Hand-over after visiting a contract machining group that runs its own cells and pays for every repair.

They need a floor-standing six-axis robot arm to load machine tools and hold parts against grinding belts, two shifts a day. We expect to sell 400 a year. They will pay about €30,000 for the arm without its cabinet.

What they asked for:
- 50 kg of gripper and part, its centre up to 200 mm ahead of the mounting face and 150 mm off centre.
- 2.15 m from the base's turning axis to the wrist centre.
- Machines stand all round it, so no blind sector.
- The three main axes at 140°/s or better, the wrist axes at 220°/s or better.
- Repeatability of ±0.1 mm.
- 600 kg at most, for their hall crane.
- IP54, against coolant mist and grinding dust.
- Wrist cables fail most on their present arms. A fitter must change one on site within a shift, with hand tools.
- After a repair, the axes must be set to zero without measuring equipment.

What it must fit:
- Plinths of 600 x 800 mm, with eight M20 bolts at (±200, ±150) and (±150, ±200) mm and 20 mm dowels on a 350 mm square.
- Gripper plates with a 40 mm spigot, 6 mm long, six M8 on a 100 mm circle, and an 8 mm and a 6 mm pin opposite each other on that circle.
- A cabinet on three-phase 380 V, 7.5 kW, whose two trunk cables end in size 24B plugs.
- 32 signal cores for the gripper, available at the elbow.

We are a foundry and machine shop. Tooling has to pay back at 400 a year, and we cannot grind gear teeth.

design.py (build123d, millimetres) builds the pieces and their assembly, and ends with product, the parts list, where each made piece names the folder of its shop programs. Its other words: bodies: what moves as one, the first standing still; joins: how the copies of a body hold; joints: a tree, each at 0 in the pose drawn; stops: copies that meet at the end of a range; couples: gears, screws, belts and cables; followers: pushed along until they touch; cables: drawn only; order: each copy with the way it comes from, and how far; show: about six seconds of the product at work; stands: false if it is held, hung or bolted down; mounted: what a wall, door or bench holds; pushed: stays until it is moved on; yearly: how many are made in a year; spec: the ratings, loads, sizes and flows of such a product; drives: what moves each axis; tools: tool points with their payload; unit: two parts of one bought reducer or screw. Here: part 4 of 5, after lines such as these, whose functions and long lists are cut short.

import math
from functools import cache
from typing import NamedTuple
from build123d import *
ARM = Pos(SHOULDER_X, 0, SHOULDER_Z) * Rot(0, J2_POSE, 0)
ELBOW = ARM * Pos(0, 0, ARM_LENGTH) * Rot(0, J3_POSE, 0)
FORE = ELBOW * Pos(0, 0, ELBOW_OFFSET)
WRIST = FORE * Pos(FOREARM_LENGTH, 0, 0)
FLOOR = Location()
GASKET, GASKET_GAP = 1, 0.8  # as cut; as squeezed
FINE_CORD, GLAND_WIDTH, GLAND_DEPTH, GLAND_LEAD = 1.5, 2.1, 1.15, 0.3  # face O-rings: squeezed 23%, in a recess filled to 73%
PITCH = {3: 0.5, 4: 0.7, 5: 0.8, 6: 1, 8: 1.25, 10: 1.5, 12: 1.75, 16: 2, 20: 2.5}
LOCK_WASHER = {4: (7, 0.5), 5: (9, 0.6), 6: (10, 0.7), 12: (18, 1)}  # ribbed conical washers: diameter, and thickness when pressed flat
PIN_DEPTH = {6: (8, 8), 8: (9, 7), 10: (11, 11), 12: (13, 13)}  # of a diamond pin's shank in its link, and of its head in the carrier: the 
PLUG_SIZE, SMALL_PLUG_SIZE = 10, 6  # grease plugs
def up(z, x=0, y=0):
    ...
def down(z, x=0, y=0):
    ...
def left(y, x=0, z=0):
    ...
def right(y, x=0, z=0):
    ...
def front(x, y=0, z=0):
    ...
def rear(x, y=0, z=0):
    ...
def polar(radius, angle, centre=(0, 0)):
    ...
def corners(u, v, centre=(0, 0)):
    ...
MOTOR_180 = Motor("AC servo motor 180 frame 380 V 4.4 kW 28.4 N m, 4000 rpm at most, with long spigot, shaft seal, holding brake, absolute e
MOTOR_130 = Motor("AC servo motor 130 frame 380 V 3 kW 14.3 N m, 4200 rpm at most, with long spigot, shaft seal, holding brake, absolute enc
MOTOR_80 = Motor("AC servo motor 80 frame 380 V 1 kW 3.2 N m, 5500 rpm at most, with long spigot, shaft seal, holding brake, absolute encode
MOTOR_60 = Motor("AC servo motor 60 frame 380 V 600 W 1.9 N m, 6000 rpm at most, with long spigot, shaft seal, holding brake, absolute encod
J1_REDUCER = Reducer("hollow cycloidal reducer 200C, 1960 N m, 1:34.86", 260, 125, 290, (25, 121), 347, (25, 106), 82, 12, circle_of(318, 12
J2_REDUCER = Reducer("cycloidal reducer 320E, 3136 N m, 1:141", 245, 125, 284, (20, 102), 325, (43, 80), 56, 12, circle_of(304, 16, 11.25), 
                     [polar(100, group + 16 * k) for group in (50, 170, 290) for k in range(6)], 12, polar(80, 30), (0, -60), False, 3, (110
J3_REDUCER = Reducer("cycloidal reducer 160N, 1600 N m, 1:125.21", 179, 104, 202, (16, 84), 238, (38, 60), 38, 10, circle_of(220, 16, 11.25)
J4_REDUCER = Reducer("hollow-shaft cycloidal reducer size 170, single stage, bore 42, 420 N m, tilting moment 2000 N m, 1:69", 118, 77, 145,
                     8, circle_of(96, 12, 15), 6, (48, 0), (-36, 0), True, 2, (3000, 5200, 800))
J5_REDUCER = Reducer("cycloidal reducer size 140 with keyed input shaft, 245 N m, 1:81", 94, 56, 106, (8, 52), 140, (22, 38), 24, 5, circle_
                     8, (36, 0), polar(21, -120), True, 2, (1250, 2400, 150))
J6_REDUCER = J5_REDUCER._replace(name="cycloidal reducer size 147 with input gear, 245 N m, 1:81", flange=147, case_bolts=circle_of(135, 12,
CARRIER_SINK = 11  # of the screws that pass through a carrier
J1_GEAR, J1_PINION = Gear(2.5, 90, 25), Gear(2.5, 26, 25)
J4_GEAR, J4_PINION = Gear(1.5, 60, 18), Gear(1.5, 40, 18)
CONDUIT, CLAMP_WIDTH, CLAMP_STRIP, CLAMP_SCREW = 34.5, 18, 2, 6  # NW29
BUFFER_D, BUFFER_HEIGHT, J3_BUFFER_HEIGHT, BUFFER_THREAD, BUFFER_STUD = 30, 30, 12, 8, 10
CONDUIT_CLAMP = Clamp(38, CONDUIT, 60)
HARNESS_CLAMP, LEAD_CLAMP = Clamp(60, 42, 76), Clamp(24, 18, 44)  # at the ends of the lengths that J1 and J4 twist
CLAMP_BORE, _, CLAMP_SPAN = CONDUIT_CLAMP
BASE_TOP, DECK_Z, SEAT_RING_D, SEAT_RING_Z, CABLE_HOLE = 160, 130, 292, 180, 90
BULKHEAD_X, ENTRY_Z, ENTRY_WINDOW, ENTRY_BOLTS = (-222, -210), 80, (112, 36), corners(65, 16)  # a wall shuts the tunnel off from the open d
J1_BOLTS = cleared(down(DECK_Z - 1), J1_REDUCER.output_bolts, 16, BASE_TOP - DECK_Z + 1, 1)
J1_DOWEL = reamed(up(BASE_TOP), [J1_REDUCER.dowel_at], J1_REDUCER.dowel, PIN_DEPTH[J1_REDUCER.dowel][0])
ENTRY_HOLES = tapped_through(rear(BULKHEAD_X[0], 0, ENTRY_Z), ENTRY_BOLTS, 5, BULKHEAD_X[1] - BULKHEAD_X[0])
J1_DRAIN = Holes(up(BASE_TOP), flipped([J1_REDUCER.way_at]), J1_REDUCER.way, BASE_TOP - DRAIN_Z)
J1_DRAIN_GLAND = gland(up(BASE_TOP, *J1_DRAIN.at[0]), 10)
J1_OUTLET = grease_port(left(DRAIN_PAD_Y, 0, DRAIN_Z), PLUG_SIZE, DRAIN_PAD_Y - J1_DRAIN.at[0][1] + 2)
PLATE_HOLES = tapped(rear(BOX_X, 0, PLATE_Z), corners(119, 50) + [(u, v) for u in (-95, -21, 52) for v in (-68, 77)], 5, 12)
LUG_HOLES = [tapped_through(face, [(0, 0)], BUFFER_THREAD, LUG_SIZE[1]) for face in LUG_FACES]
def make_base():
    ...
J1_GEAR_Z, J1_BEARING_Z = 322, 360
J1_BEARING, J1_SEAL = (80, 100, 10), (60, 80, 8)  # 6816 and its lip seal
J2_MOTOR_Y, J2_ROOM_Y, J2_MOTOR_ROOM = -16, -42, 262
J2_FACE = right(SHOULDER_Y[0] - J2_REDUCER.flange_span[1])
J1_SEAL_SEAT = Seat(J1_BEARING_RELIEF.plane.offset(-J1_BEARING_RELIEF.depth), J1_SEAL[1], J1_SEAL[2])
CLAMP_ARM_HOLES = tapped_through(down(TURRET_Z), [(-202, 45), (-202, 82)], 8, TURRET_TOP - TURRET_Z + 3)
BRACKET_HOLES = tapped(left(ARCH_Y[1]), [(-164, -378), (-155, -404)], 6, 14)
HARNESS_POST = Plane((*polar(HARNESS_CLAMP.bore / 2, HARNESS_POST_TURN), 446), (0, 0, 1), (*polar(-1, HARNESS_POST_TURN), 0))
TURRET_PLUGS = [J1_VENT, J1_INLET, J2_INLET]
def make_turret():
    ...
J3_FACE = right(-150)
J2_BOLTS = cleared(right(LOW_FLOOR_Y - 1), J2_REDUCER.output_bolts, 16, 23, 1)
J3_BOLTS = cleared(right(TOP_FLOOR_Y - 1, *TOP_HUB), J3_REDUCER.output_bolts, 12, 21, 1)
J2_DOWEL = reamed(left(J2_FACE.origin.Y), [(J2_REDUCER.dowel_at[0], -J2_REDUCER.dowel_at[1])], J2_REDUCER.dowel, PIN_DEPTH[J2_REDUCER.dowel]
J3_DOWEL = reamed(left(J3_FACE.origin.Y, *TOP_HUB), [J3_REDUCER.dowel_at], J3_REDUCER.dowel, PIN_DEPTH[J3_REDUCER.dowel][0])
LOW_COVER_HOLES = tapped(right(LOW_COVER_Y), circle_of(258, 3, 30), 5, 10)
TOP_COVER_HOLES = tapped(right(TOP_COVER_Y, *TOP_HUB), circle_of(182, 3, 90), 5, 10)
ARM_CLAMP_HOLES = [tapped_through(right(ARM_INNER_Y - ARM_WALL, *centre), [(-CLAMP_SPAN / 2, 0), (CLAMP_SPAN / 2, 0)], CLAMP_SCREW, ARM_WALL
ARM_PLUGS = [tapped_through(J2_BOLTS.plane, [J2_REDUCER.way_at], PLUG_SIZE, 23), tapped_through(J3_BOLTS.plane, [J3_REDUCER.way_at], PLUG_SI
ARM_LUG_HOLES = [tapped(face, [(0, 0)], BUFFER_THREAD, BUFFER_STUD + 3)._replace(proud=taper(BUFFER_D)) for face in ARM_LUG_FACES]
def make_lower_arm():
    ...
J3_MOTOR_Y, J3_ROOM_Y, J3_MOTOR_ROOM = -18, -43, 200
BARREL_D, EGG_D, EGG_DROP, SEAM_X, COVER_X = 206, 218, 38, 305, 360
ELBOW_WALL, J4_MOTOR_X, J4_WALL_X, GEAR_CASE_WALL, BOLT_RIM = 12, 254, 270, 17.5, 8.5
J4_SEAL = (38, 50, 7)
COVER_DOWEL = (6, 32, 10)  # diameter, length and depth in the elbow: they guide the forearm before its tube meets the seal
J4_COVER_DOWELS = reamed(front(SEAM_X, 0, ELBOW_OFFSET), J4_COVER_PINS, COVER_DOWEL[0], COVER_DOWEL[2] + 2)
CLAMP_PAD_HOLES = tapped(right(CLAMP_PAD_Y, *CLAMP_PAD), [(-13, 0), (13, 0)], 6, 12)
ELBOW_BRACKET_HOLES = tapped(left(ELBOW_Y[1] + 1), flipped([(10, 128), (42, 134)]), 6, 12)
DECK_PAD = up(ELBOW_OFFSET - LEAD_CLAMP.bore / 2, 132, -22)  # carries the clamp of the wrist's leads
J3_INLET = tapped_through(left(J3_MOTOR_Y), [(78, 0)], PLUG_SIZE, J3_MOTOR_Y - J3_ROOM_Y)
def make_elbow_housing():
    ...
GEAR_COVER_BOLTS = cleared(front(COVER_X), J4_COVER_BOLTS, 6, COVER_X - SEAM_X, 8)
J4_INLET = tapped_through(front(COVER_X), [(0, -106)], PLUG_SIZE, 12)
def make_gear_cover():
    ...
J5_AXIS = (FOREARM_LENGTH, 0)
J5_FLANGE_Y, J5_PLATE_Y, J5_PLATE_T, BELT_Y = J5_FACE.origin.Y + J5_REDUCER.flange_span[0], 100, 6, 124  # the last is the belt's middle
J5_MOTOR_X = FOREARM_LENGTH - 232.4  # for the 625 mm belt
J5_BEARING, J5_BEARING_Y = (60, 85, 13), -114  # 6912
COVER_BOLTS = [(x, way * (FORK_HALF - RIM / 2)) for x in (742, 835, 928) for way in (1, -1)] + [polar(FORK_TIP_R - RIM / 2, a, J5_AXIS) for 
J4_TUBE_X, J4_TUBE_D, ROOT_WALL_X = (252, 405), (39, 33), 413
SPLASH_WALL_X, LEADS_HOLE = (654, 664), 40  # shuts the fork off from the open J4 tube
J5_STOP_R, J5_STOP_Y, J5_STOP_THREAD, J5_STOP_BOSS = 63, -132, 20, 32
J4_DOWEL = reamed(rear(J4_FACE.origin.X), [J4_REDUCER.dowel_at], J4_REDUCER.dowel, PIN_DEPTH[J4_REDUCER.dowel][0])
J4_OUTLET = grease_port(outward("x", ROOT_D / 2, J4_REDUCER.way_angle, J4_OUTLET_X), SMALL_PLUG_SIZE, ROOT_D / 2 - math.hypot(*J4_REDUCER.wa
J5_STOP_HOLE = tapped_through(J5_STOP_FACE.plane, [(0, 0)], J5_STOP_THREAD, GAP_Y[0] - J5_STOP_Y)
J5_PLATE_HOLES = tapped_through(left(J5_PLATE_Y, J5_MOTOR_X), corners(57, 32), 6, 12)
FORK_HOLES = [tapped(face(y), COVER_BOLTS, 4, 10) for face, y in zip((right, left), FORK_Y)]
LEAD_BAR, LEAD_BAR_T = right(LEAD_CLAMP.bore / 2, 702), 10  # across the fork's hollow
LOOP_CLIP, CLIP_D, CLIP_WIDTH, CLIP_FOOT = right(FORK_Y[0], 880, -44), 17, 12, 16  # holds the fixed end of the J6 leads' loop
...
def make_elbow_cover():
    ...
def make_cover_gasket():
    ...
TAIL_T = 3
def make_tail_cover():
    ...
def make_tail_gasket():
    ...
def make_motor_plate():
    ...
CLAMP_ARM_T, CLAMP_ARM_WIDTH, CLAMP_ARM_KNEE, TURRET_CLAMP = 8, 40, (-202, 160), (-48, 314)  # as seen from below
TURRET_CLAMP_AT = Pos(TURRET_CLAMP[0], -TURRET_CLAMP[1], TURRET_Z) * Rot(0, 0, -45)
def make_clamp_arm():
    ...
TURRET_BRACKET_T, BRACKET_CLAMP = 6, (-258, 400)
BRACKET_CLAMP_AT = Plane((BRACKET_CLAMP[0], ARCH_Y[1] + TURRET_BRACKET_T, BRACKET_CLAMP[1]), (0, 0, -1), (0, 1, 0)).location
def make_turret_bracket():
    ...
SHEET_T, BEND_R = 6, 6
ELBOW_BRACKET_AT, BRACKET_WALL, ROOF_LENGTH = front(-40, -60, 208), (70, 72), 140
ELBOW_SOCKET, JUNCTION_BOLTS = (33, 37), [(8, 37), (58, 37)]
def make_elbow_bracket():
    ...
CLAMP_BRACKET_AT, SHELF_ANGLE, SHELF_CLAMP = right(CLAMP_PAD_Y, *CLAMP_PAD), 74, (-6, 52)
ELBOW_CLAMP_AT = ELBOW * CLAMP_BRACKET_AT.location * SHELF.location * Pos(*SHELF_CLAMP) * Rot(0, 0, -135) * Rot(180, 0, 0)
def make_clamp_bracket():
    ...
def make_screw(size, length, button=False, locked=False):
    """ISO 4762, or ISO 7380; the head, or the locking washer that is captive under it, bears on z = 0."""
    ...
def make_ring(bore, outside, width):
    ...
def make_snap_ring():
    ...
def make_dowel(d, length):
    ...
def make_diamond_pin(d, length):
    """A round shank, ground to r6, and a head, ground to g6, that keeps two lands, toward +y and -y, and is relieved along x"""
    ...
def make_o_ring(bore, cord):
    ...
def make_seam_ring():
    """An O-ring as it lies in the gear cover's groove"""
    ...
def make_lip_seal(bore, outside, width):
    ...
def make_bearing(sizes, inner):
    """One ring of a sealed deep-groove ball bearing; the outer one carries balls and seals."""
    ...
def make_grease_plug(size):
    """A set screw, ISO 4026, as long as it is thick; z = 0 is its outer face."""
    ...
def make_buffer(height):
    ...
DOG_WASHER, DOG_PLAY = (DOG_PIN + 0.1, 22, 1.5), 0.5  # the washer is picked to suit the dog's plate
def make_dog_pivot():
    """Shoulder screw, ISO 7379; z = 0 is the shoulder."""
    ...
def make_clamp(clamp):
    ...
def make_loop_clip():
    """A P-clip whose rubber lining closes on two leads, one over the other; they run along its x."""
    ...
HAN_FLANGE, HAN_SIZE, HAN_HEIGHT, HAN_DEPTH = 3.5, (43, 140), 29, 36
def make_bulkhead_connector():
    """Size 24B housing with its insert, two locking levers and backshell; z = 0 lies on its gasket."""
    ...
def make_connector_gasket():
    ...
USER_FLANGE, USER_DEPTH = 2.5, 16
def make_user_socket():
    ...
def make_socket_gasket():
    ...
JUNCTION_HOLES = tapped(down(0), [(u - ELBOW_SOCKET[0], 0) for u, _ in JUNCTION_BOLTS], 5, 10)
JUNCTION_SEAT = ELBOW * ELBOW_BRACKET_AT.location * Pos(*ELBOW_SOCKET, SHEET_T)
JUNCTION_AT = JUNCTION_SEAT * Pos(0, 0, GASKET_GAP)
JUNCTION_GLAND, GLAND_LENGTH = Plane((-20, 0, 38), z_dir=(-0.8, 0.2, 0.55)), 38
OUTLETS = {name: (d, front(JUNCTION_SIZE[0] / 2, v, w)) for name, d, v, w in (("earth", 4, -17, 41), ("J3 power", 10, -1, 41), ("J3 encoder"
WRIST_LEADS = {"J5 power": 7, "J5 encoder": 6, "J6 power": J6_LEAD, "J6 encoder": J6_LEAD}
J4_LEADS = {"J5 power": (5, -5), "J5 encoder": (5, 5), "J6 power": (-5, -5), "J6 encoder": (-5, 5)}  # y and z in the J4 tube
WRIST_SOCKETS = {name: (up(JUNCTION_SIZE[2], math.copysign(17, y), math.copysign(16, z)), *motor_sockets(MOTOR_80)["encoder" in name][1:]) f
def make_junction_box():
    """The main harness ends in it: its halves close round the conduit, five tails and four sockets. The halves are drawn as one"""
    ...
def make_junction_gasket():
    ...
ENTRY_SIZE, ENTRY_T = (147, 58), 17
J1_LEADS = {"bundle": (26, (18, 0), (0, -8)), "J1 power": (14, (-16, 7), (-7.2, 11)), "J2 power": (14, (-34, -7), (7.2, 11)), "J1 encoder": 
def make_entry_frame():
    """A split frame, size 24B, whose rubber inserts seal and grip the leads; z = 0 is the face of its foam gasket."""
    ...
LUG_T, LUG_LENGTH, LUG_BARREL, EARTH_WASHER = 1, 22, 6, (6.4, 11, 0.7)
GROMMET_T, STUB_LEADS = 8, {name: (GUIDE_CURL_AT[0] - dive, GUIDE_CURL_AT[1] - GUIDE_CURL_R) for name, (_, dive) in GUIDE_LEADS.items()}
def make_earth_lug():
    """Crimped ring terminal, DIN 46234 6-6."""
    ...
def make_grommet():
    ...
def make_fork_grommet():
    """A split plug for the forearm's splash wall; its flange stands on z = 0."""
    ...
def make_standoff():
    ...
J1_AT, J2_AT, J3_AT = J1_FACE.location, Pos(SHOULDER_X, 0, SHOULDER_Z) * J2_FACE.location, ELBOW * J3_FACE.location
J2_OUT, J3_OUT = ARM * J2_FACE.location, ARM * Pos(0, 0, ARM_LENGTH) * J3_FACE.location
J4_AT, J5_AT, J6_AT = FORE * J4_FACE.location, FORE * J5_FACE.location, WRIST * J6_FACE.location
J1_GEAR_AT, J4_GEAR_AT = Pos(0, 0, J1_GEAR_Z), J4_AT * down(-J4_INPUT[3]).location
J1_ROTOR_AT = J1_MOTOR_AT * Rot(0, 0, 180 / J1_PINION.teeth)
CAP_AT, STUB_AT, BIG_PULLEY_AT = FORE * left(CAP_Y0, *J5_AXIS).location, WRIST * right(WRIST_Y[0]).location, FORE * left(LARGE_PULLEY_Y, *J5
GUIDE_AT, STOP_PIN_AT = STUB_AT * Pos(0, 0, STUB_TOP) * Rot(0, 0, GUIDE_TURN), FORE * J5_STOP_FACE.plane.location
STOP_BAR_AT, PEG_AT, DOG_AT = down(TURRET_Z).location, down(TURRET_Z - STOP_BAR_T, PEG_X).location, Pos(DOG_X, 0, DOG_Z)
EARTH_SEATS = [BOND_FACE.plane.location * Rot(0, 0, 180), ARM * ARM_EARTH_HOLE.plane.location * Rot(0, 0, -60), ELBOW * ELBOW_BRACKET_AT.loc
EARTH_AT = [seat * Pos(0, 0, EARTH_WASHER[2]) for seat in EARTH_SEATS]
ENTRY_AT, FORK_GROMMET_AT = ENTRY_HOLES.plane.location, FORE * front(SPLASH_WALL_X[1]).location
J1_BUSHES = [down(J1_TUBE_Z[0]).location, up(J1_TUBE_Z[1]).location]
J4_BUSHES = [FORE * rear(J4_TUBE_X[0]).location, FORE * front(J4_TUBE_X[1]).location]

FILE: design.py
FORK_SIDES = [FORE * holes.plane.location for holes in FORK_HOLES]
TAIL_AT, TURRET_BRACKET_AT = WRIST * TAIL_HOLES.plane.location, BRACKET_HOLES.plane.location
LID_SEAT = PLATE_AT * Pos(*LID_AT, PLATE_T)
LID_PLACE = LID_SEAT * Pos(0, 0, GASKET_GAP)
BOARD_AT = LID_PLACE * down(LID_T - STANDOFF).location
IN_GAP, ON_GASKET = Pos(0, 0, (GASKET_GAP - GASKET) / 2), Pos(0, 0, GASKET_GAP)
HAN_SEATS = [PLATE_AT * Pos(u, PLATE_MIDDLE, PLATE_T) for u in HAN_U]
USER_SEATS = [PLATE_AT * Pos(USER_U, PLATE_MIDDLE, PLATE_T), ELBOW * ELBOW_BRACKET_AT.location * down(0, *ELBOW_SOCKET).location]
HAN_AT, USER_AT = ([seat * ON_GASKET for seat in seats] for seats in (HAN_SEATS, USER_SEATS))
CLAMPS_AT = [BRACKET_CLAMP_AT, TURRET_CLAMP_AT, *[ARM * holes.plane.location * Rot(0, 0, 90) for holes in ARM_CLAMP_HOLES], ELBOW_CLAMP_AT]
LEAD_CLAMPS_AT = [FORE * LEAD_BAR.location, ELBOW * DECK_PAD.location]
WRIST_PLUGS_AT = {name: JUNCTION_AT * plane.location for name, (plane, *_) in WRIST_SOCKETS.items()}
GRIPS = [(CONDUIT_CLAMP, place) for place in CLAMPS_AT] + [(HARNESS_CLAMP, HARNESS_POST.location), *[(LEAD_CLAMP, place) for place in LEAD_CLAMPS_AT]]
MOTORS = {1: (MOTOR_180, J1_MOTOR_AT), 2: (MOTOR_180, J2_MOTOR_AT), 3: (MOTOR_130, J3_MOTOR_AT), 4: (MOTOR_80, J4_MOTOR_PLACE), 5: (MOTOR_80, J5_MOTOR_AT), 6: (MOTOR_60, J6_MOTOR_AT)}
PLUG_TURN = {1: -90, 2: -90, 3: -90, 4: 0, 5: 0, 6: 0}
END_WASHER = {12: (13.5, 44, 8), 6: (6.6, 25, 4), 5: (5.5, 20, 2)}  # hardened, as each bridges its hub's bore under the screw's preload
PLATE_WASHER = (6.4, 12, 1.6)


def on(frame, holes, lift=0.0):
    return [frame * place for place in holes.places(lift)]


def clocked(frame, holes):
    """The floors of a pattern's holes, each with its x along the radius."""
    return [place * Rot(0, 0, math.degrees(math.atan2(v, u))) for place, (u, v) in zip(on(frame, holes, -holes.depth), holes.at)]


def at_points(frame, points, z):
    return [frame * Pos(u, v, z) for u, v in points]


def plug_place(axis, which):
    motor, place = MOTORS[axis]
    return place * motor_sockets(motor)[which][0].location * Rot(0, 0, PLUG_TURN[axis])


def motor_screws(axis):
    motor, place = MOTORS[axis]
    return at_points(place * down(-motor.flange).location, motor.bolts, 0)


def case_screws(unit, place):
    return at_points(place, unit.case_bolts, -unit.flange_span[0] - unit.case_sink)


def through_screws(unit, place):
    return on(place, output_holes(unit), -CARRIER_SINK)


def shaft_end(axis, lift):
    motor, place = MOTORS[axis]
    return place * Pos(0, 0, motor.shaft_length + 1 + lift)


# name: thread, length, places; button heads (ISO 7380) are those in BUTTON_HEADS, the others ISO 4762 class 12.9
SCREWS = {
    "J1 carrier screw": (16, 55, on(FLOOR, J1_BOLTS, -1)),
    "J1 case screw": (12, 90, case_screws(J1_REDUCER, J1_AT)),
    "J1 gear screw": (6, 35, on(J1_GEAR_AT, J1_GEAR_BOLTS)),
    "J1 pinion screw": (12, 30, [shaft_end(1, END_WASHER[12][2])]),
    "Large motor screw": (12, 30, motor_screws(1) + motor_screws(2)),
    "Stop bar screw": (12, 30, on(STOP_BAR_AT, STOP_BAR_BOLTS, -STOP_BAR_BOLTS.sink_depth)),
    "Peg screw": (16, 80, [PEG_AT * Pos(0, 0, PEG_LENGTH - PEG_SINK)]),
    "Clamp arm screw": (8, 25, on(FLOOR, CLAMP_ARM_HOLES, CLAMP_ARM_T)),
    "Bracket screw": (6, 16, on(FLOOR, BRACKET_HOLES, TURRET_BRACKET_T) + on(ELBOW, ELBOW_BRACKET_HOLES, SHEET_T) + on(ELBOW, CLAMP_PAD_HOLES, SHEET_T)),
    "Clamp screw": (CLAMP_SCREW, 10, [place for clamp, frame in GRIPS for place in at_points(frame, clamp.feet, CLAMP_STRIP)]),
    "Earth screw": (6, 10, [place * Pos(0, 0, LUG_T) for place in EARTH_AT]),
    "J2 case screw": (12, 60, case_screws(J2_REDUCER, J2_AT)),
    "J2 input screw": (12, 90, [J2_AT * Pos(0, 0, -INPUT_END)]),
    "J2 carrier screw": (16, 50, on(ARM, J2_BOLTS, -1)),
    "J3 case screw": (10, 40, case_screws(J3_REDUCER, J3_AT)),
    "J3 input screw": (8, 90, [J3_AT * Pos(0, 0, -INPUT_END)]),
    "J3 carrier screw": (12, 40, on(ARM, J3_BOLTS, -1)),
    "J3 motor screw": (8, 25, motor_screws(3)),
    "Hub cover screw": (5, 10, on(ARM, LOW_COVER_HOLES, HUB_COVER_T) + on(ARM, TOP_COVER_HOLES, HUB_COVER_T)),
    "J4 motor screw": (6, 16, motor_screws(4)),
    "Shaft end screw": (6, 16, [shaft_end(axis, END_WASHER[6][2]) for axis in (4, 5)]),
    "J4 case screw": (6, 40, at_points(J4_AT * down(-J4_REDUCER.flange_span[1]).location, J4_REDUCER.case_bolts, 0)),
    "J4 carrier screw": (8, 80, through_screws(J4_REDUCER, J4_AT)),
    "J4 gear screw": (4, 25, on(J4_GEAR_AT, J4_GEAR_BOLTS)),
    "Gear cover screw": (6, 60, on(FORE, GEAR_COVER_BOLTS, -GEAR_COVER_BOLTS.sink_depth)),
    "Wrist carrier screw": (8, 60, through_screws(J5_REDUCER, J5_AT) + through_screws(J6_REDUCER, J6_AT)),
    "J5 case screw": (5, 35, at_points(CAP_AT, J5_REDUCER.case_bolts, CAP_FLANGE)),
    "J5 motor screw": (6, 14, motor_screws(5)),
    "Motor plate screw": (6, 20, on(FORE, J5_PLATE_HOLES, J5_PLATE_T + PLATE_WASHER[2])),
    "Pulley screw": (5, 12, [BIG_PULLEY_AT * Pos(0, 0, LARGE_PULLEY_TOP + END_WASHER[5][2])]),
    "Stub screw": (5, 35, on(STUB_AT, STUB_BOLTS, -STUB_BOLTS.sink_depth)),
    "Guide screw": (4, 25, at_points(GUIDE_AT, GUIDE_BOLTS, GUIDE_HEIGHT + GUIDE_LID_T)),
    "Clip screw": (5, 12, on(FORE, LOOP_CLIP_HOLE, CLAMP_STRIP)),
    "Side cover screw": (4, 16, [place for side in FORK_SIDES for place in on(side * ON_GASKET, COVER_HOLES, -COVER_HOLES.sink_depth)]),
    "J6 case screw": (5, 30, case_screws(J6_REDUCER, J6_AT)),
    "J6 motor screw": (5, 12, motor_screws(6)),
    "J6 input screw": (5, 45, [J6_AT * Pos(0, 0, -INPUT_END)]),
    "Tail screw": (4, 12, on(WRIST, TAIL_HOLES, GASKET_GAP + TAIL_T)),
    "Plate screw": (5, 12, on(FLOOR, PLATE_HOLES, GASKET_GAP + PLATE_T)),
    "Connector screw": (4, 8, [place for han in HAN_AT for place in at_points(han, corners(*HAN_BOLTS), HAN_FLANGE)]),
    "Lid screw": (4, 8, at_points(LID_PLACE, LID_BOLTS, LID_T)),
    "Small screw": (3, 8, at_points(BOARD_AT, BOARD_BOLTS, BOARD_T) + [place for user in USER_AT for place in at_points(user, USER_BOLTS, USER_FLANGE)]),
    "Junction screw": (5, 14, on(JUNCTION_AT, JUNCTION_HOLES, GASKET_GAP + SHEET_T)),
    "Entry screw": (5, 25, on(FLOOR, ENTRY_HOLES, ENTRY_T)),
}
BUTTON_HEADS = ("Hub cover screw", "Pulley screw", "Clamp screw", "J1 pinion screw")
# These clamp less than their diameter and stretch too little, so a sprung locking washer keeps their preload.
LOCKED = ("J1 pinion screw", "Shaft end screw", "Pulley screw", "Clamp screw", "Clip screw", "Hub cover screw", "Lid screw")


def case_rings(unit, *places):
    return ring_bore(unit.case, unit.cord), unit.cord, [place * Pos(0, 0, -unit.ring_depth) for place in places]


def carrier_rings(unit, *places):
    cord, depth = unit.carrier_ring
    return ring_bore(unit.carrier, cord), cord, [place * Pos(0, 0, -depth) for place in places]


def face_rings(pilot, *places):
    """Each lies in the recess that opens toward its place's -z."""
    return math.floor(pilot), FINE_CORD, [place * Pos(0, 0, GLAND_DEPTH / 2) for place in places]


# name: bore as fitted, cord, places
O_RINGS = {
    "J1 O-ring": case_rings(J1_REDUCER, J1_AT), "J2 case O-ring": case_rings(J2_REDUCER, J2_AT), "J3 case O-ring": case_rings(J3_REDUCER, J3_AT), "J4 O-ring": case_rings(J4_REDUCER, J4_AT),
    "Wrist O-ring": case_rings(J5_REDUCER, J5_AT, J6_AT),
    "J2 carrier O-ring": carrier_rings(J2_REDUCER, J2_AT), "J3 carrier O-ring": carrier_rings(J3_REDUCER, J3_AT), "J4 carrier O-ring": carrier_rings(J4_REDUCER, J4_AT),
    "J5 carrier O-ring": face_rings(J5_RING, J5_AT), "J6 carrier O-ring": carrier_rings(J6_REDUCER, J6_AT), "Drain O-ring": face_rings(J1_DRAIN_GLAND.d - 2 * GLAND_WIDTH, down(BASE_TOP, *J1_DRAIN.at[0]).location),
    "Adapter O-ring": (ring_bore(ADAPTER_D[1], FINE_CORD), FINE_CORD, [J6_MOTOR_AT * Pos(0, 0, ADAPTER_RING_Z)]),
    "Pilot O-ring": face_rings(ADAPTER_D[1], J1_MOTOR_AT, J2_MOTOR_AT, WRIST * rear(NOSE_END).location), "J3 motor O-ring": face_rings(MOTOR_130.pilot, J3_MOTOR_AT),
    "J4 motor O-ring": face_rings(MOTOR_80.pilot, J4_MOTOR_PLACE), "J6 motor O-ring": face_rings(MOTOR_60.pilot, J6_MOTOR_AT),
    "Fork O-ring": face_rings(J5_REDUCER.case, FORE * right(J5_FLANGE_Y, *J5_AXIS).location),
}

# Each reducer's carrier is centred by its pilot; a diamond pin, pressed in with its lands across the radius, only clocks it.
DIAMOND_PINS = {"Large dowel": (12, clocked(FLOOR, J1_DOWEL) + clocked(ARM, J2_DOWEL)), "J3 dowel": (10, clocked(ARM, J3_DOWEL)),
                "Small dowel": (6, clocked(FORE, J4_DOWEL)), "Wrist dowel": (8, clocked(WRIST, J5_DOWEL) + clocked(J6_AT, J6_DOWEL))}
DOWELS = {**{name: (d, sum(PIN_DEPTH[d]), places) for name, (d, places) in DIAMOND_PINS.items()}, "Cover dowel": (*COVER_DOWEL[:2], on(ELBOW, J4_COVER_DOWELS, -COVER_DOWEL[2]))}
# Every reducer is filled on one side of its gearing and drained on the other.
GREASE_PLUGS = [place for frame, patterns in ((FLOOR, [J1_OUTLET, *TURRET_PLUGS]), (ARM, ARM_PLUGS), (ELBOW, [J3_INLET]), (FORE, [J4_INLET])) for holes in patterns for place in on(frame, holes, -1.5)]
SMALL_PLUGS = [place for frame, patterns in ((FORE, [J4_OUTLET]), (CAP_AT, [J5_INLET]), (WRIST, WRIST_PLUGS), (J6_AT, [J6_OUTLET])) for holes in patterns for place in on(frame, holes, -1)]
BUFFERS = [place for holes in LUG_HOLES for place in holes.places()] + [place for holes in ARM_LUG_HOLES[:2] for place in on(ARM, holes)]
J3_BUFFERS = [place for holes in ARM_LUG_HOLES[2:] for place in on(ARM, holes)]


def screws(name):
    size, length, places = SCREWS[name]
    return [place * make_screw(size, length, name in BUTTON_HEADS, name in LOCKED) for place in places]


def spread(piece, places):
    return [place * piece for place in places]


def dowels(name):
    d, length, places = DOWELS[name]
    return spread((make_diamond_pin if name in DIAMOND_PINS else make_dowel)(d, length), places)


def o_rings(name):
    bore, cord, places = O_RINGS[name]
    return spread(make_o_ring(bore, cord), places)


def motors(make, *axes):
    return spread(make(MOTORS[axes[0]][0]), [MOTORS[axis][1] for axis in axes])


def plugs(which, *axes):
    _, d, height = motor_sockets(MOTORS[axes[0]][0])[which]
    return spread(make_plug(d, height, axes[0] < 4), [plug_place(axis, which) for axis in axes])


def wrist_plugs(kind):
    return spread(make_plug(*WRIST_SOCKETS[f"J5 {kind}"][1:], False), [WRIST_PLUGS_AT[f"J{axis} {kind}"] for axis in (5, 6)])


if __name__ == "__main__":
    cap_bearings = [CAP_AT * Pos(0, 0, CAP_SHOULDER + k * J5_CAP_BEARING[2]) for k in (0, 1)]
    fork_bearing = FORE * right(J5_BEARING_Y, *J5_AXIS).location
    assembly = Compound(children=[
        make_base(),  # Base-1
        make_turret(),  # Turret-1
        ARM * make_lower_arm(),  # Lower arm-1
        ELBOW * make_elbow_housing(),  # Elbow housing-1
        FORE * make_gear_cover(),  # Gear cover-1
        FORE * make_forearm(),  # Forearm-1
        WRIST * make_wrist_body(),  # Wrist body-1
        J6_AT * make_tool_flange(),  # Tool flange-1
        *spread(make_side_cover(), [side * ON_GASKET for side in FORK_SIDES]),  # Side cover
        *spread(make_cover_gasket(), [side * IN_GAP for side in FORK_SIDES]),  # Cover gasket
        TAIL_AT * ON_GASKET * make_tail_cover(),  # J6 motor cover-1
        TAIL_AT * IN_GAP * make_tail_gasket(),  # J6 cover gasket-1
        ARM * LOW_COVER_HOLES.plane.location * make_shoulder_cover(),  # Shoulder cover-1
        ARM * TOP_COVER_HOLES.plane.location * make_elbow_cover(),  # Elbow cover-1
        STOP_BAR_AT * make_stop_bar(),  # Stop bar-1
        PEG_AT * make_stop_peg(),  # Stop peg-1
        DOG_AT * make_ring(*DOG_WASHER),  # Dog washer-1
        DOG_AT * Pos(0, 0, DOG_WASHER[2]) * make_stop_dog(),  # Stop dog-1
        DOG_AT * make_dog_pivot(),  # Dog pivot-1
        *spread(make_buffer(BUFFER_HEIGHT), BUFFERS),  # Buffer
        *spread(make_buffer(J3_BUFFER_HEIGHT), J3_BUFFERS),  # J3 buffer
        *motors(make_stator, 1, 2),  # Motor 180 stator
        *spread(make_rotor(MOTOR_180), [J1_ROTOR_AT, J2_MOTOR_AT]),  # Motor 180 rotor
        *motors(make_brake, 1, 2),  # Motor 180 brake
        *motors(make_encoder, 1, 2),  # Motor 180 encoder
        *motors(make_stator, 3),  # Motor 130 stator
        *motors(make_rotor, 3),  # Motor 130 rotor
        *motors(make_brake, 3),  # Motor 130 brake
        *motors(make_encoder, 3),  # Motor 130 encoder
        *motors(make_stator, 4, 5),  # Motor 80 stator
        *motors(make_rotor, 4, 5),  # Motor 80 rotor
        *motors(make_brake, 4, 5),  # Motor 80 brake
        *motors(make_encoder, 4, 5),  # Motor 80 encoder
        *motors(make_stator, 6),  # Motor 60 stator
        *motors(make_rotor, 6),  # Motor 60 rotor
        *motors(make_brake, 6),  # Motor 60 brake
        *motors(make_encoder, 6),  # Motor 60 encoder
        *plugs(0, 1, 2),  # Large power plug
        *plugs(0, 3),  # J3 power plug
        *plugs(1, 1, 2, 3),  # Large encoder plug
        *plugs(0, 4, 5, 6),  # Small power plug
        *plugs(1, 4, 5, 6),  # Small encoder plug
        *wrist_plugs("power"),  # Wrist power plug
        *wrist_plugs("encoder"),  # Wrist encoder plug
        J1_AT * make_case(J1_REDUCER),  # J1 reducer case-1
        J1_AT * make_carrier(J1_REDUCER),  # J1 reducer carrier-1
        J1_AT * make_hollow_input(J1_REDUCER, J1_INPUT, J1_GEAR_HOLES),  # J1 reducer input-1
        J2_AT * make_case(J2_REDUCER),  # J2 reducer case-1
        J2_OUT * make_carrier(J2_REDUCER),  # J2 reducer carrier-1
        J2_AT * Rot(0, 0, -90) * make_input_gear(J2_REDUCER, MOTOR_180, J2_MOTOR_Y - J2_FACE.origin.Y),  # J2 reducer input-1
        J3_AT * make_case(J3_REDUCER),  # J3 reducer case-1
        J3_OUT * make_carrier(J3_REDUCER),  # J3 reducer carrier-1
        J3_AT * Rot(0, 0, 90) * make_input_gear(J3_REDUCER, MOTOR_130, J3_MOTOR_Y - J3_FACE.origin.Y),  # J3 reducer input-1
        J4_AT * make_case(J4_REDUCER),  # J4 reducer case-1
        J4_AT * make_carrier(J4_REDUCER),  # J4 reducer carrier-1
        J4_AT * make_hollow_input(J4_REDUCER, J4_INPUT, J4_GEAR_HOLES),  # J4 reducer input-1
        J5_AT * make_case(J5_REDUCER),  # J5 reducer case-1
        J6_AT * make_case(J6_REDUCER),  # J6 reducer case-1
        J5_AT * make_carrier(J5_REDUCER),  # J5 reducer carrier-1
        J6_AT * make_carrier(J6_REDUCER),  # J6 reducer carrier-1
        J5_AT * make_pulley_shaft(),  # J5 reducer input-1
        J6_AT * make_input_gear(J6_REDUCER, MOTOR_60, J6_FACE.origin.X - J6_MOTOR_X),  # J6 reducer input-1
        J1_GEAR_AT * make_j1_gear(),  # J1 centre gear-1
        J1_ROTOR_AT * make_j1_pinion(),  # J1 pinion-1
        J4_GEAR_AT * make_j4_gear(),  # J4 centre gear-1
        J4_MOTOR_PLACE * make_j4_pinion(),  # J4 pinion-1
        Pos(0, 0, J1_TUBE_Z[0]) * make_j1_tube(),  # J1 cable tube-1
        FORE * rear(J4_TUBE_X[1]).location * make_j4_tube(),  # J4 cable tube-1
        *spread(make_j1_bush(), J1_BUSHES),  # J1 tube bush
        *spread(make_j4_bush(), J4_BUSHES),  # J4 tube bush
        Pos(0, 0, J1_BEARING_Z) * make_bearing(J1_BEARING, True),  # J1 gear bearing inner-1
        Pos(0, 0, J1_BEARING_Z) * make_bearing(J1_BEARING, False),  # J1 gear bearing outer-1
        up(J1_SEAL_SEAT.plane.origin.Z).location * make_lip_seal(*J1_SEAL),  # J1 tube seal-1
        FORE * rear(J4_WALL_X).location * make_lip_seal(*J4_SEAL),  # J4 tube seal-1
        J5_MOTOR_AT * make_motor_plate(),  # J5 motor plate-1
        J5_MOTOR_AT * down(SMALL_PULLEY_Z).location * make_inner_flange(),  # Inner pulley flange-1
        J5_MOTOR_AT * Pos(0, 0, SMALL_PULLEY_Z) * make_motor_pulley(),  # Motor pulley-1
        J5_MOTOR_AT * Pos(0, 0, SMALL_PULLEY_Z + SMALL_PULLEY_WIDTH) * make_outer_flange(),  # Outer pulley flange-1
        BIG_PULLEY_AT * make_reducer_pulley(),  # Reducer pulley-1
        FORE * left(BELT_Y, J5_MOTOR_X).location * make_belt(),  # Belt-1
        CAP_AT * make_j5_cap(),  # J5 input cap-1
        CAP_AT * Pos(0, 0, CAP_FLOOR) * make_lip_seal(*J5_SEAL),  # J5 input seal-1
        *spread(make_bearing(J5_CAP_BEARING, True), cap_bearings),  # Cap bearing inner
        *spread(make_bearing(J5_CAP_BEARING, False), cap_bearings),  # Cap bearing outer
        CAP_AT * Pos(0, 0, CAP_RING_Z + SNAP_GROOVE - SNAP_RING[2]) * make_snap_ring(),  # Cap snap ring-1
        CAP_AT * Pos(0, 0, CAP_RING_Z) * make_ring(*SHIM),  # Pulley shim-1
        J5_AT * J5_KEY_SEAT.location * make_key(),  # Pulley key-1
        STUB_AT * make_j5_stub(),  # J5 stub-1
        fork_bearing * make_bearing(J5_BEARING, True),  # Fork bearing inner-1
        fork_bearing * make_bearing(J5_BEARING, False),  # Fork bearing outer-1
        J6_MOTOR_AT * make_j6_adapter(),  # J6 motor adapter-1
        shaft_end(1, 0) * make_ring(*END_WASHER[12]),  # J1 pinion washer-1
        *spread(make_ring(*END_WASHER[6]), [shaft_end(4, 0), shaft_end(5, 0)]),  # Shaft end washer
        BIG_PULLEY_AT * Pos(0, 0, LARGE_PULLEY_TOP) * make_ring(*END_WASHER[5]),  # Pulley washer-1
        *spread(make_ring(*PLATE_WASHER), on(FORE, J5_PLATE_HOLES, J5_PLATE_T)),  # Motor plate washer
        *o_rings("J1 O-ring"),  # J1 O-ring
        *o_rings("J2 case O-ring"),  # J2 case O-ring
        *o_rings("J3 case O-ring"),  # J3 case O-ring
        *o_rings("J4 O-ring"),  # J4 O-ring
        *o_rings("Wrist O-ring"),  # Wrist O-ring
        *o_rings("J2 carrier O-ring"),  # J2 carrier O-ring
        *o_rings("J3 carrier O-ring"),  # J3 carrier O-ring
        *o_rings("J4 carrier O-ring"),  # J4 carrier O-ring
        *o_rings("J5 carrier O-ring"),  # J5 carrier O-ring
        *o_rings("J6 carrier O-ring"),  # J6 carrier O-ring
        *o_rings("Drain O-ring"),  # Drain O-ring
        *o_rings("Adapter O-ring"),  # Adapter O-ring
        *o_rings("Pilot O-ring"),  # Pilot O-ring
        *o_rings("J3 motor O-ring"),  # J3 motor O-ring
        *o_rings("J4 motor O-ring"),  # J4 motor O-ring
        *o_rings("J6 motor O-ring"),  # J6 motor O-ring
        *o_rings("Fork O-ring"),  # Fork O-ring
        FORE * front(SEAM_X + GLAND_DEPTH / 2).location * make_seam_ring(),  # Seam O-ring-1
        *dowels("Large dowel"),  # Large dowel
        *dowels("J3 dowel"),  # J3 dowel
        *dowels("Small dowel"),  # Small dowel
        *dowels("Wrist dowel"),  # Wrist dowel
        *dowels("Cover dowel"),  # Cover dowel
        STOP_PIN_AT * make_j5_stop_pin(),  # J5 stop pin-1
        *spread(make_grease_plug(PLUG_SIZE), GREASE_PLUGS),  # Grease plug
        *spread(make_grease_plug(SMALL_PLUG_SIZE), SMALL_PLUGS),  # Small grease plug
        ENTRY_AT * make_entry_frame(),  # Cable entry frame-1
        PLATE_AT * make_connector_plate(),  # Connector plate-1
        PLATE_HOLES.plane.location * IN_GAP * make_plate_gasket(),  # Plate gasket-1
        *spread(make_bulkhead_connector(), HAN_AT),  # Bulkhead connector
        *spread(make_connector_gasket(), [seat * IN_GAP for seat in HAN_SEATS]),  # Connector gasket
        *spread(make_user_socket(), USER_AT),  # User socket
        *spread(make_socket_gasket(), [seat * IN_GAP for seat in USER_SEATS]),  # Socket gasket
        LID_SEAT * IN_GAP * make_lid_gasket(),  # Lid gasket-1
        LID_PLACE * make_battery_lid(),  # Battery lid-1
        *spread(make_standoff(), at_points(LID_PLACE * down(LID_T).location, BOARD_BOLTS, 0)),  # Standoff
        BOARD_AT * make_battery_board(),  # Battery board-1
        STOP_BAR_AT * make_clamp_arm(),  # Clamp arm-1
        TURRET_BRACKET_AT * make_turret_bracket(),  # Turret bracket-1
        ELBOW * ELBOW_BRACKET_AT.location * make_elbow_bracket(),  # Elbow bracket-1
        ELBOW * CLAMP_BRACKET_AT.location * make_clamp_bracket(),  # Clamp bracket-1
        JUNCTION_AT * make_junction_box(),  # Junction box-1
        JUNCTION_SEAT * IN_GAP * make_junction_gasket(),  # Junction gasket-1
        *spread(make_clamp(CONDUIT_CLAMP), CLAMPS_AT),  # Conduit clamp
        HARNESS_POST.location * make_clamp(HARNESS_CLAMP),  # Harness clamp-1
        *spread(make_clamp(LEAD_CLAMP), LEAD_CLAMPS_AT),  # Lead clamp
        GUIDE_AT * Pos(0, 0, -STUB_TOP - GROMMET_T) * make_grommet(),  # Stub grommet-1
        GUIDE_AT * make_lead_guide(),  # Lead guide-1
        GUIDE_AT * Pos(0, 0, GUIDE_HEIGHT) * make_guide_lid(),  # Guide lid-1
        FORE * LOOP_CLIP.location * make_loop_clip(),  # Loop clip-1
        FORK_GROMMET_AT * make_fork_grommet(),  # Fork grommet-1
        *spread(make_ring(*EARTH_WASHER), EARTH_SEATS),  # Earth washer
        *spread(make_earth_lug(), EARTH_AT),  # Earth lug
        *screws("J1 carrier screw"),  # J1 carrier screw
        *screws("J1 case screw"),  # J1 case screw
        *screws("J1 gear screw"),  # J1 gear screw
        *screws("J1 pinion screw"),  # J1 pinion screw
        *screws("Large motor screw"),  # Large motor screw
        *screws("Stop bar screw"),  # Stop bar screw
        *screws("Peg screw"),  # Peg screw
        *screws("Clamp arm screw"),  # Clamp arm screw
        *screws("Bracket screw"),  # Bracket screw
        *screws("Clamp screw"),  # Clamp screw
        *screws("Earth screw"),  # Earth screw
        *screws("J2 case screw"),  # J2 case screw
        *screws("J2 input screw"),  # J2 input screw
        *screws("J2 carrier screw"),  # J2 carrier screw
        *screws("J3 case screw"),  # J3 case screw
        *screws("J3 input screw"),  # J3 input screw
        *screws("J3 carrier screw"),  # J3 carrier screw
        *screws("J3 motor screw"),  # J3 motor screw
        *screws("Hub cover screw"),  # Hub cover screw
        *screws("J4 motor screw"),  # J4 motor screw
        *screws("Shaft end screw"),  # Shaft end screw
        *screws("J4 case screw"),  # J4 case screw
        *screws("J4 carrier screw"),  # J4 carrier screw
        *screws("J4 gear screw"),  # J4 gear screw
        *screws("Gear cover screw"),  # Gear cover screw
        *screws("Wrist carrier screw"),  # Wrist carrier screw
        *screws("J5 case screw"),  # J5 case screw
        *screws("J5 motor screw"),  # J5 motor screw
        *screws("Motor plate screw"),  # Motor plate screw
        *screws("Pulley screw"),  # Pulley screw
        *screws("Stub screw"),  # Stub screw
        *screws("Guide screw"),  # Guide screw
        *screws("Clip screw"),  # Clip screw
        *screws("Side cover screw"),  # Side cover screw
        *screws("J6 case screw"),  # J6 case screw
        *screws("J6 motor screw"),  # J6 motor screw
        *screws("J6 input screw"),  # J6 input screw
        *screws("Tail screw"),  # Tail screw
        *screws("Plate screw"),  # Plate screw
        *screws("Connector screw"),  # Connector screw
        *screws("Lid screw"),  # Lid screw
        *screws("Small screw"),  # Small screw
        *screws("Junction screw"),  # Junction screw
        *screws("Entry screw"),  # Entry screw
    ])

# ================================================================ the product
RED, BLACK, IRON, ALLOY = "#e00818 paint", "#20262b paint", "ductile iron", "aluminium A356"
GEAR_STEEL, SHEET_STEEL, BAR_ALLOY, RUBBER = "case-hardening steel 16MnCr5", "mild steel S235", "aluminium 6061-T6", "rubber NBR"
MADE = {
    "Base": (IRON, RED), "Turret": (IRON, RED), "Lower arm": (IRON, RED), "Elbow housing": (ALLOY, RED), "Gear cover": (ALLOY, RED), "Forearm": (ALLOY, RED), "Wrist body": (ALLOY, RED), "Side cover": (ALLOY, RED),
    "Tool flange": ("alloy steel 42CrMo4", "blackened steel"), "J6 motor adapter": (BAR_ALLOY, RED), "J5 input cap": (BAR_ALLOY, "aluminium"), "J5 stub": ("steel C45", "blackened steel"),
    "J5 stop pin": ("steel C45", "blackened steel"), "Lead guide": ("PA12", "black plastic"), "Guide lid": ("aluminium 5052-H32", "aluminium"), "Inner pulley flange": (BAR_ALLOY, "aluminium"), "Outer pulley flange": (BAR_ALLOY, "aluminium"),
    "Motor pulley": (BAR_ALLOY, "aluminium"), "Reducer pulley": ("steel C45", "blackened steel"), "J1 cable tube": ("steel C45", "blackened steel"), "J4 cable tube": ("steel C45", "blackened steel"),
    "Stop bar": ("steel C45", RED), "Stop peg": ("steel C45", RED), "Stop dog": ("steel C45", RED),
    "Connector plate": (SHEET_STEEL, RED), "Battery lid": (SHEET_STEEL, RED), "Shoulder cover": (SHEET_STEEL, RED), "Elbow cover": (SHEET_STEEL, RED), "J6 motor cover": ("aluminium 5052-H32", RED),
    "J5 motor plate": (SHEET_STEEL, "zinc steel"), "Clamp arm": ("structural steel S355", RED), "Turret bracket": (SHEET_STEEL, RED), "Elbow bracket": (SHEET_STEEL, RED), "Clamp bracket": (SHEET_STEEL, RED),
    "Plate gasket": (RUBBER, "black rubber"), "Cover gasket": (RUBBER, "black rubber"), "J6 cover gasket": (RUBBER, "black rubber"), "Battery board": ("FR4", "green plastic"),
    "Lid gasket": (RUBBER, "black rubber"), "Junction gasket": (RUBBER, "black rubber"), "J1 tube bush": ("acetal (POM)", "black plastic"), "J4 tube bush": ("acetal (POM)", "black plastic"),
}


def bought(name, finish="steel", material="steel", **more):
    return {"bought": name, "finish": finish, "material": material, **more}


def o_ring_piece(bore, cord):
    """A face ring lies in its recess at its stock size; one in the groove of a pilot is drawn as stretched."""
    return {"bought": f"ORING {bore}x{cord}"} if isinstance(bore, int) else bought(f"O-ring NBR {stock_ring(bore)} x {cord}, stretched on a {bore:.1f} groove", "black rubber", RUBBER)


def stud(d, start, end, pitch=None):
    return [{"male": True, "d": d, "pitch": pitch or PITCH[d], "from": [0, 0, start], "to": [0, 0, end]}]


def screw_piece(name, size, length):
    kind, standard = ("button head", 7380) if name in BUTTON_HEADS else ("socket cap", 4762)
    if name not in LOCKED:
        return {"bought": f"ISO{standard} M{size}x{length}"}
    washer, thickness = LOCK_WASHER[size]
    return bought(f"{kind} screw ISO {standard} M{size} x {length} with captive ribbed locking washer {washer} x {thickness}", "blackened steel", threads=stud(size, 0, thickness - length))


def motor_pieces(motor, label):
    power, signal = [socket_thread(*s) for s in motor_sockets(motor)]
    large, share = motor.frame > 100, lambda part: round(motor.grams * part)
    return {f"{label} stator": bought(motor.name, BLACK, grams=share(0.56), threads=[power] * large),
            f"{label} rotor": bought(motor.name, grams=share(0.25), threads=end_thread(motor.end_screw, motor.shaft_length).threads()),
            f"{label} brake": bought(motor.name, BLACK, grams=share(0.15)),
            f"{label} encoder": bought(motor.name, BLACK, "aluminium", grams=share(0.04), threads=[signal] + [power] * (not large))}


def reducer_pieces(axis, unit, holes=None):
    case, carrier, sun = [copy.rsplit("-", 1)[0] for copy in reducer_copy(axis)]
    return {case: bought(unit.name, RED, grams=unit.grams[0]),
            carrier: bought(unit.name, grams=unit.grams[1], threads=[] if unit.through_bolts else output_holes(unit).threads()),
            sun: bought(unit.name, grams=unit.grams[2], threads=holes.threads() if holes else [])}


def plug_piece(name, motor, which, grams):
    _, d, height = motor_sockets(motor)[which]
    return bought(name, BLACK, "zinc", grams=grams, threads=[{"male": False, "d": d, "pitch": socket_pitch(d), "from": [0, 0, 1], "to": [0, 0, height]}])


def many(name, *numbers):
    """Names of copies: those numbered, or all of a screw's."""
    return [f"{name}-{n}" for n in numbers or range(1, len(SCREWS[name][2]) + 1)]


def one(*names):
    return [f"{name}-1" for name in names]


MOTOR_COPY = {1: ("Motor 180", 1), 2: ("Motor 180", 2), 3: ("Motor 130", 1), 4: ("Motor 80", 1), 5: ("Motor 80", 2), 6: ("Motor 60", 1)}


def motor_copy(axis, *parts):
    label, n = MOTOR_COPY[axis]
    return [f"{label} {part}-{n}" for part in parts or ("stator", "rotor", "brake", "encoder")]


def reducer_copy(axis, *parts):
    return [f"J{axis} reducer {part}-1" for part in parts or ("case", "carrier", "input")]


def plug_copies(axis):
    power, encoder = [f"{'Large' if axis < 4 else 'Small'} {kind} plug-{(axis - 1) % 3 + 1}" for kind in ("power", "encoder")]
    return ["J3 power plug-1" if axis == 3 else power, encoder]


def fixed_motor(axis):
    return motor_copy(axis, "stator", "brake", "encoder") + plug_copies(axis)


def point(frame, *xyz):
    return list((frame * Pos(*xyz)).position)


def way(frame, *xyz):
    return list(((frame * Pos(*xyz)).position - frame.position).normalized())


def hinge(name, fixed, moving, frame, axis=(0, 0, 1), **more):
    return {"name": name, "type": "hinge", "on": fixed, "moves": moving, "at": point(frame, 0, 0, 0), "axis": way(frame, *axis), **more}

def put(copies, frame=None, travel=0, side=1):
    """A step of assembly: the copies come in along the z axis of the frame, from its + or - side."""
    copies = [copies] if isinstance(copies, str) else copies
    return {"put": copies, "from": way(frame, 0, 0, side), "travel": travel} if frame is not None else {"put": copies}


def put_round(copies, frame, *moves):
    """A step with a corner in its way: the moves lead from the place outward, in the frame's axes."""
    return {"put": [copies] if isinstance(copies, str) else copies, "path": [list((frame * Pos(*move)).position - frame.position) for move in moves]}


def drive_in(name, *numbers, travel=150):
    return put(many(name, *numbers), SCREWS[name][2][numbers[0] - 1 if numbers else 0], travel)


def group(name, *steps):
    return {"group": name, "steps": list(steps)}


def plug_in(axis):
    return [put(copy, plug_place(axis, which), 20) for which, copy in enumerate(plug_copies(axis))]


def ringed(axis, ring):
    """A motor takes its O-ring on the bench, stretched over its spigot."""
    return [put(motor_copy(axis)), put(ring, MOTORS[axis][1], 100)]


def geared(axis, ring):
    """A motor takes its reducer's input gear on the bench, and comes out with it."""
    return [*ringed(axis, ring), put(reducer_copy(axis, "input"), MOTORS[axis][1], 100), drive_in(f"J{axis} input screw")]


def plug_up(*numbers):
    return [put(f"Grease plug-{n}", GREASE_PLUGS[n - 1], 150) for n in numbers]


def small_plug_up(*numbers):
    return [put(f"Small grease plug-{n}", SMALL_PLUGS[n - 1], 60) for n in numbers]


def earth_on(n, travel):
    return [put(f"Earth washer-{n}", EARTH_AT[n - 1], travel), put(f"Earth lug-{n}", EARTH_AT[n - 1], travel), drive_in("Earth screw", n)]


def clamp_on(n):
    return [put(f"Conduit clamp-{n}", CLAMPS_AT[n - 1], 150), drive_in("Clamp screw", 2 * n - 1, 2 * n)]


def cover_on(n):
    count = len(COVER_BOLTS)
    return [put(f"Cover gasket-{n}", FORK_SIDES[n - 1], 40), put(f"Side cover-{n}", FORK_SIDES[n - 1], 40), drive_in("Side cover screw", *range((n - 1) * count + 1, n * count + 1))]


def lead(d, *stations, finish="black rubber"):
    """A cable through stations of (body, frame, place, direction)."""
    return {"d": d, "finish": finish, "through": [[body, point(frame, *xyz), way(frame, *heading)] for body, frame, xyz, heading in stations]}


def into_plug(axis, which, body):
    _, d, height = motor_sockets(MOTORS[axis][0])[which]
    out, heading = plug_exit(d, height, axis < 4)
    return body, plug_place(axis, which), out, tuple(-v for v in heading)


def in_clamp(n, body):
    return body, CLAMPS_AT[n - 1], (0, 0, CLAMP_BORE / 2), (1, 0, 0)


def through_entry(at):
    return [("base", ENTRY_AT, (*at, z), (0, 0, -1)) for z in (ENTRY_T, BULKHEAD_X[0] - BULKHEAD_X[1])]


def up_the_tube(name, connector, v):
    """From a connector's backshell through the entry frame, round a slack loop under the deck, and up through the J1 tube and the clamp above it."""
    d, entry, (x, y) = J1_LEADS[name]
    loop = [Plane(at, (0, 0, 1), heading).location for at, heading in (((-95, -70, 55), (1, -1, 0)), ((35, -135, 35), (1, 0, 0)), ((140, -50, 35), (0, 1, 0)), ((70, 15, 55), (-1, 0, 0)))]
    rise = (("base", J1_TUBE_Z[0] - BUSH_FLANGE), ("turret", J1_TUBE_Z[1]), ("turret", HARNESS_POST.origin.Z + CLAMP_WIDTH / 2))
    return [d, ("base", HAN_AT[connector], (0, v, -HAN_DEPTH), (0, 0, -1)), *through_entry(entry), *[("base", frame, (x, y, 0), (0, 0, 1)) for frame in loop], *[(body, FLOOR, (x, y, z), (0, 0, 1)) for body, z in rise]]


def from_junction(name):
    d, plane = OUTLETS[name]
    return [d, ("elbow", JUNCTION_AT * plane.location, (0, 0, 0), (0, 0, 1))]


def bend(body, frame, radius, first, last, rise=0.0, step=30):
    """Stations round an arc about the frame's z axis, from one angle to another; the arc climbs by rise."""
    count, run = math.ceil(abs(last - first) / step), math.radians(last - first) * radius
    angles = [first + (last - first) * k / count for k in range(count + 1)]
    return [(body, frame, (*polar(radius, angle), rise * k / count), (*polar(run, angle + 90), rise)) for k, angle in enumerate(angles)]


def backward(stations):
    return [(body, frame, xyz, tuple(-v for v in heading)) for body, frame, xyz, heading in stations[::-1]]


def down_to_j3_plug(which, radius, lean):
    """From above in a quarter turn, which leans away from the J4 motor's plugs."""
    body, frame, out, _ = plug = into_plug(3, which, "elbow")
    return [*bend(body, frame * Pos(*out) * Rot(lean, 0, 0) * right(0, 0, radius).location, radius, 0, -90)[:-1], plug]


# The four wrist leads are heat-set into one coil inside the forearm, which takes J4's turn either way by opening to a radius of 55 or closing to 41
COIL_X, COIL_TURNS, COIL_BEND = (J4_TUBE_X[1] + 6, SPLASH_WALL_X[0] - 4), 7, 22
# Under the right-hand cover the J6 leads lie in a loop, which rolls 55 back or forward as J5 winds them off or on the guide
LOOP_X, RETURN_R, RETURN_DROP, TAIL_BEND = 808, 24, 19, 20


def coil(y, z):
    """Out from a place beside the J4 axis, round the coil, and back to the same place."""
    centre = (COIL_BEND, COIL_BEND - math.hypot(y, z))
    radius, meets, place = math.hypot(*centre) + COIL_BEND, math.degrees(math.atan2(*centre[::-1])), Rot(0, 0, math.degrees(math.atan2(z, y)))
    ends = [FORE * front(COIL_X[0]).location * place * Rot(0, 0, 90), FORE * front(COIL_X[1]).location * place * Rot(180, 0, 0) * Rot(0, 0, 90)]
    opening, closing = [bend("forearm", end * right(-math.hypot(y, z), COIL_BEND).location, COIL_BEND, 180, 90) + bend("forearm", end * Pos(*centre, COIL_BEND), COIL_BEND, -90, meets)[1:] for end in ends]
    turns = bend("forearm", ends[0] * Pos(0, 0, COIL_BEND), radius, meets, 360 * COIL_TURNS - 180 - meets, COIL_X[1] - COIL_X[0] - 2 * COIL_BEND, 60)
    return opening + turns[1:-1] + backward(closing)


def down_the_forearm(name):
    """From its plug on the junction box through the elbow's clamp, the J4 tube, the coil, the grommet and the fork's clamp, and round toward the right-hand cover."""
    (y, z), (_, d, height) = J4_LEADS[name], WRIST_SOCKETS[name]
    (u, v), middle, radius = (0.75 * y, 0.75 * z), LEAD_CLAMP.bore / 2, 23.5 + 0.75 * y
    return [WRIST_LEADS[name], ("elbow", WRIST_PLUGS_AT[name], *plug_exit(d, height, False)), *[("elbow", LEAD_CLAMPS_AT[1], (end * CLAMP_WIDTH / 2, u, middle + v), (1, 0, 0)) for end in (-1, 1)],
            ("elbow", FORE, (J4_TUBE_X[0] - 10, y, z), (1, 0, 0)), *coil(y, z), ("forearm", FORK_GROMMET_AT, (y, z, 3), (0, 0, 1)), ("forearm", LEAD_CLAMPS_AT[0], (-CLAMP_WIDTH / 2, v, middle - u), (1, 0, 0)),
            *bend("forearm", FORE * Pos(LEAD_BAR.origin.X + CLAMP_WIDTH / 2, u - radius, v), radius, 90, 0)]


def to_j5_motor(name, which):
    """Along the motor, and in a half turn into its plug."""
    stations, plug = down_the_forearm(name), into_plug(5, which, "forearm")
    (x, _, _), (_, y, z) = [(FORE.inverse() * frame * Pos(*xyz)).position for _, frame, xyz, _ in (stations[-1], plug)]
    return [*stations, *bend("forearm", FORE * Pos((x + J5_MOTOR_X) / 2, y, z), (J5_MOTOR_X - x) / 2, 180, 360)[:-1], plug]


def to_j6_motor(name, which):
    """Forward along the cheek, back through the clip, round the rolling loop, on to the guide, through the stub, and round behind the motor."""
    stations, plug, (height, dive) = down_the_forearm(name), into_plug(6, which, "wrist"), GUIDE_LEADS[name]
    (x, _, z), (tail_x, _, tail_z) = [(link.inverse() * frame * Pos(*xyz)).position for link, (_, frame, xyz, _) in ((FORE, stations[-1]), (WRIST, plug))]
    y, (clip_x, _, clip_z), curl = WRIST_Y[0] - STUB_TOP - height, LOOP_CLIP.origin, math.degrees(math.atan2(*GUIDE_CURL_AT[::-1]))
    turn = Plane((clip_x + CLIP_WIDTH / 2, y + RETURN_DROP / 2, clip_z + RETURN_R), (1, 0, 0), (0, -2 * RETURN_R, RETURN_DROP))
    return [*stations, *bend("forearm", FORE * Pos(x + RETURN_R, y + RETURN_DROP + RETURN_R, z), RETURN_R, 180, 270),
            *bend("forearm", FORE * turn.location, math.hypot(RETURN_R, RETURN_DROP / 2), 90, -90), ("forearm", FORE, (clip_x - CLIP_WIDTH / 2, y, clip_z), (-1, 0, 0)),
            *bend("forearm", FORE * right(y, LOOP_X, (DRUM_R + clip_z) / 2).location, (DRUM_R - clip_z) / 2, 270, 90), ("forearm", WRIST, (0, y, DRUM_R), (1, 0, 0)),
            *bend("wrist", GUIDE_AT * Pos(0, 0, height), DRUM_R, 90 - GUIDE_TURN, curl)[1:], *bend("wrist", GUIDE_AT * Pos(*GUIDE_CURL_AT, height), GUIDE_CURL_R, curl, -90)[1:],
            *bend("wrist", GUIDE_AT * right(STUB_LEADS[name][1], GUIDE_CURL_AT[0], height - dive).location, dive, 90, 180)[1:], ("wrist", GUIDE_AT, (*STUB_LEADS[name], -STUB_TOP - STUB_WALL), (0, 0, -1)),
            ("wrist", WRIST, (-44, -2 * TAIL_BEND - 4, tail_z), (-1, 0.2, 0)), *bend("wrist", WRIST * Pos(tail_x, -TAIL_BEND, tail_z), TAIL_BEND, 270, 90)[:-1], plug]


def into_lug(n, body):
    return body, EARTH_AT[n - 1], (LUG_LENGTH, 0, LUG_BARREL / 2), (-1, 0, 0)


# The conduit runs through the five clamps and up inside the lower arm
CONDUIT_RUN = [("turret", FLOOR, (-120, -8, 552), (-1, 0, 0)), in_clamp(1, "turret"), ("turret", FLOOR, (-262, -6, 356), (0, 0, -1)), ("turret", FLOOR, (-262, -90, 276), (0.1, -1, 0)),
               ("turret", FLOOR, (-180, -214, 292), (1, -0.8, 0)), in_clamp(2, "turret"), ("turret", FLOOR, (190, -410, 330), (1, 0.1, 0.6)), ("arm", ARM, (0, -345, 0), (-0.3, 0.45, 1)),
               in_clamp(3, "arm"), ("arm", ARM, (-56, -240, 470), (0, 0, 1)), in_clamp(4, "arm"),
               ("arm", ARM, (48, -344, 944), (1, -0.3, 0.8)), ("elbow", ELBOW, (212, -248, 290), (-0.2, 1, 0.6)), ("elbow", CLAMPS_AT[4], (-CLAMP_WIDTH / 2, 0, CLAMP_BORE / 2), (1, 0, 0)), in_clamp(5, "elbow"),
               ("elbow", JUNCTION_AT * JUNCTION_GLAND.location, (0, 0, GLAND_LENGTH), (0, 0, -1))]
CARRIER_SCREWS = len(J5_REDUCER.output_bolts)
PLANNED = {"J5 stop pin": {"threads": stud(J5_STOP_THREAD, -STOP_PIN_RELIEF[1], STOP_PIN_THREAD_END)}, "Forearm": {"threads": J5_STOP_HOLE.threads()}}

product = {
    "name": "/2.15 six-axis industrial robot arm",
    "yearly": 400,
    "pieces": {
        **{name: {"folder": name.lower().replace(" ", "_"), "material": material, "finish": finish, **PLANNED.get(name, {})} for name, (material, finish) in MADE.items()},
        **{name: bought(f"spur gear with ground teeth, DIN 3962 grade 6, module {gear.module}, {gear.teeth} teeth, {gear.width} wide, case-hardened 60 HRC, finish-bored", material=GEAR_STEEL)
           for name, gear in (("J1 centre gear", J1_GEAR), ("J1 pinion", J1_PINION), ("J4 centre gear", J4_GEAR), ("J4 pinion", J4_PINION))},
        **motor_pieces(MOTOR_180, "Motor 180"), **motor_pieces(MOTOR_130, "Motor 130"), **motor_pieces(MOTOR_80, "Motor 80"), **motor_pieces(MOTOR_60, "Motor 60"),
        **reducer_pieces(1, J1_REDUCER, J1_GEAR_HOLES), **reducer_pieces(2, J2_REDUCER), **reducer_pieces(3, J3_REDUCER),
        **reducer_pieces(4, J4_REDUCER, J4_GEAR_HOLES), **reducer_pieces(5, J5_REDUCER, J5_SHAFT_HOLE), **reducer_pieces(6, J6_REDUCER),
        "Large power plug": plug_piece("M40 angled power plug, 8 poles, 630 V 70 A", MOTOR_180, 0, 450), "J3 power plug": plug_piece("M23 angled power plug, 8 poles, 630 V 30 A", MOTOR_130, 0, 150),
        "Large encoder plug": plug_piece("M17 angled signal plug, 8 poles", MOTOR_180, 1, 70),
        "Small power plug": plug_piece("M15 power plug, 6 poles, 630 V 14 A", MOTOR_80, 0, 30), "Small encoder plug": plug_piece("M12 signal plug, 8 poles", MOTOR_80, 1, 20),
        "Wrist power plug": plug_piece("M15 power plug with pins, 6 poles, 630 V 14 A", MOTOR_80, 0, 30), "Wrist encoder plug": plug_piece("M12 signal plug with pins, 8 poles", MOTOR_80, 1, 20),
        **{name: screw_piece(name, size, length) for name, (size, length, _) in SCREWS.items()},
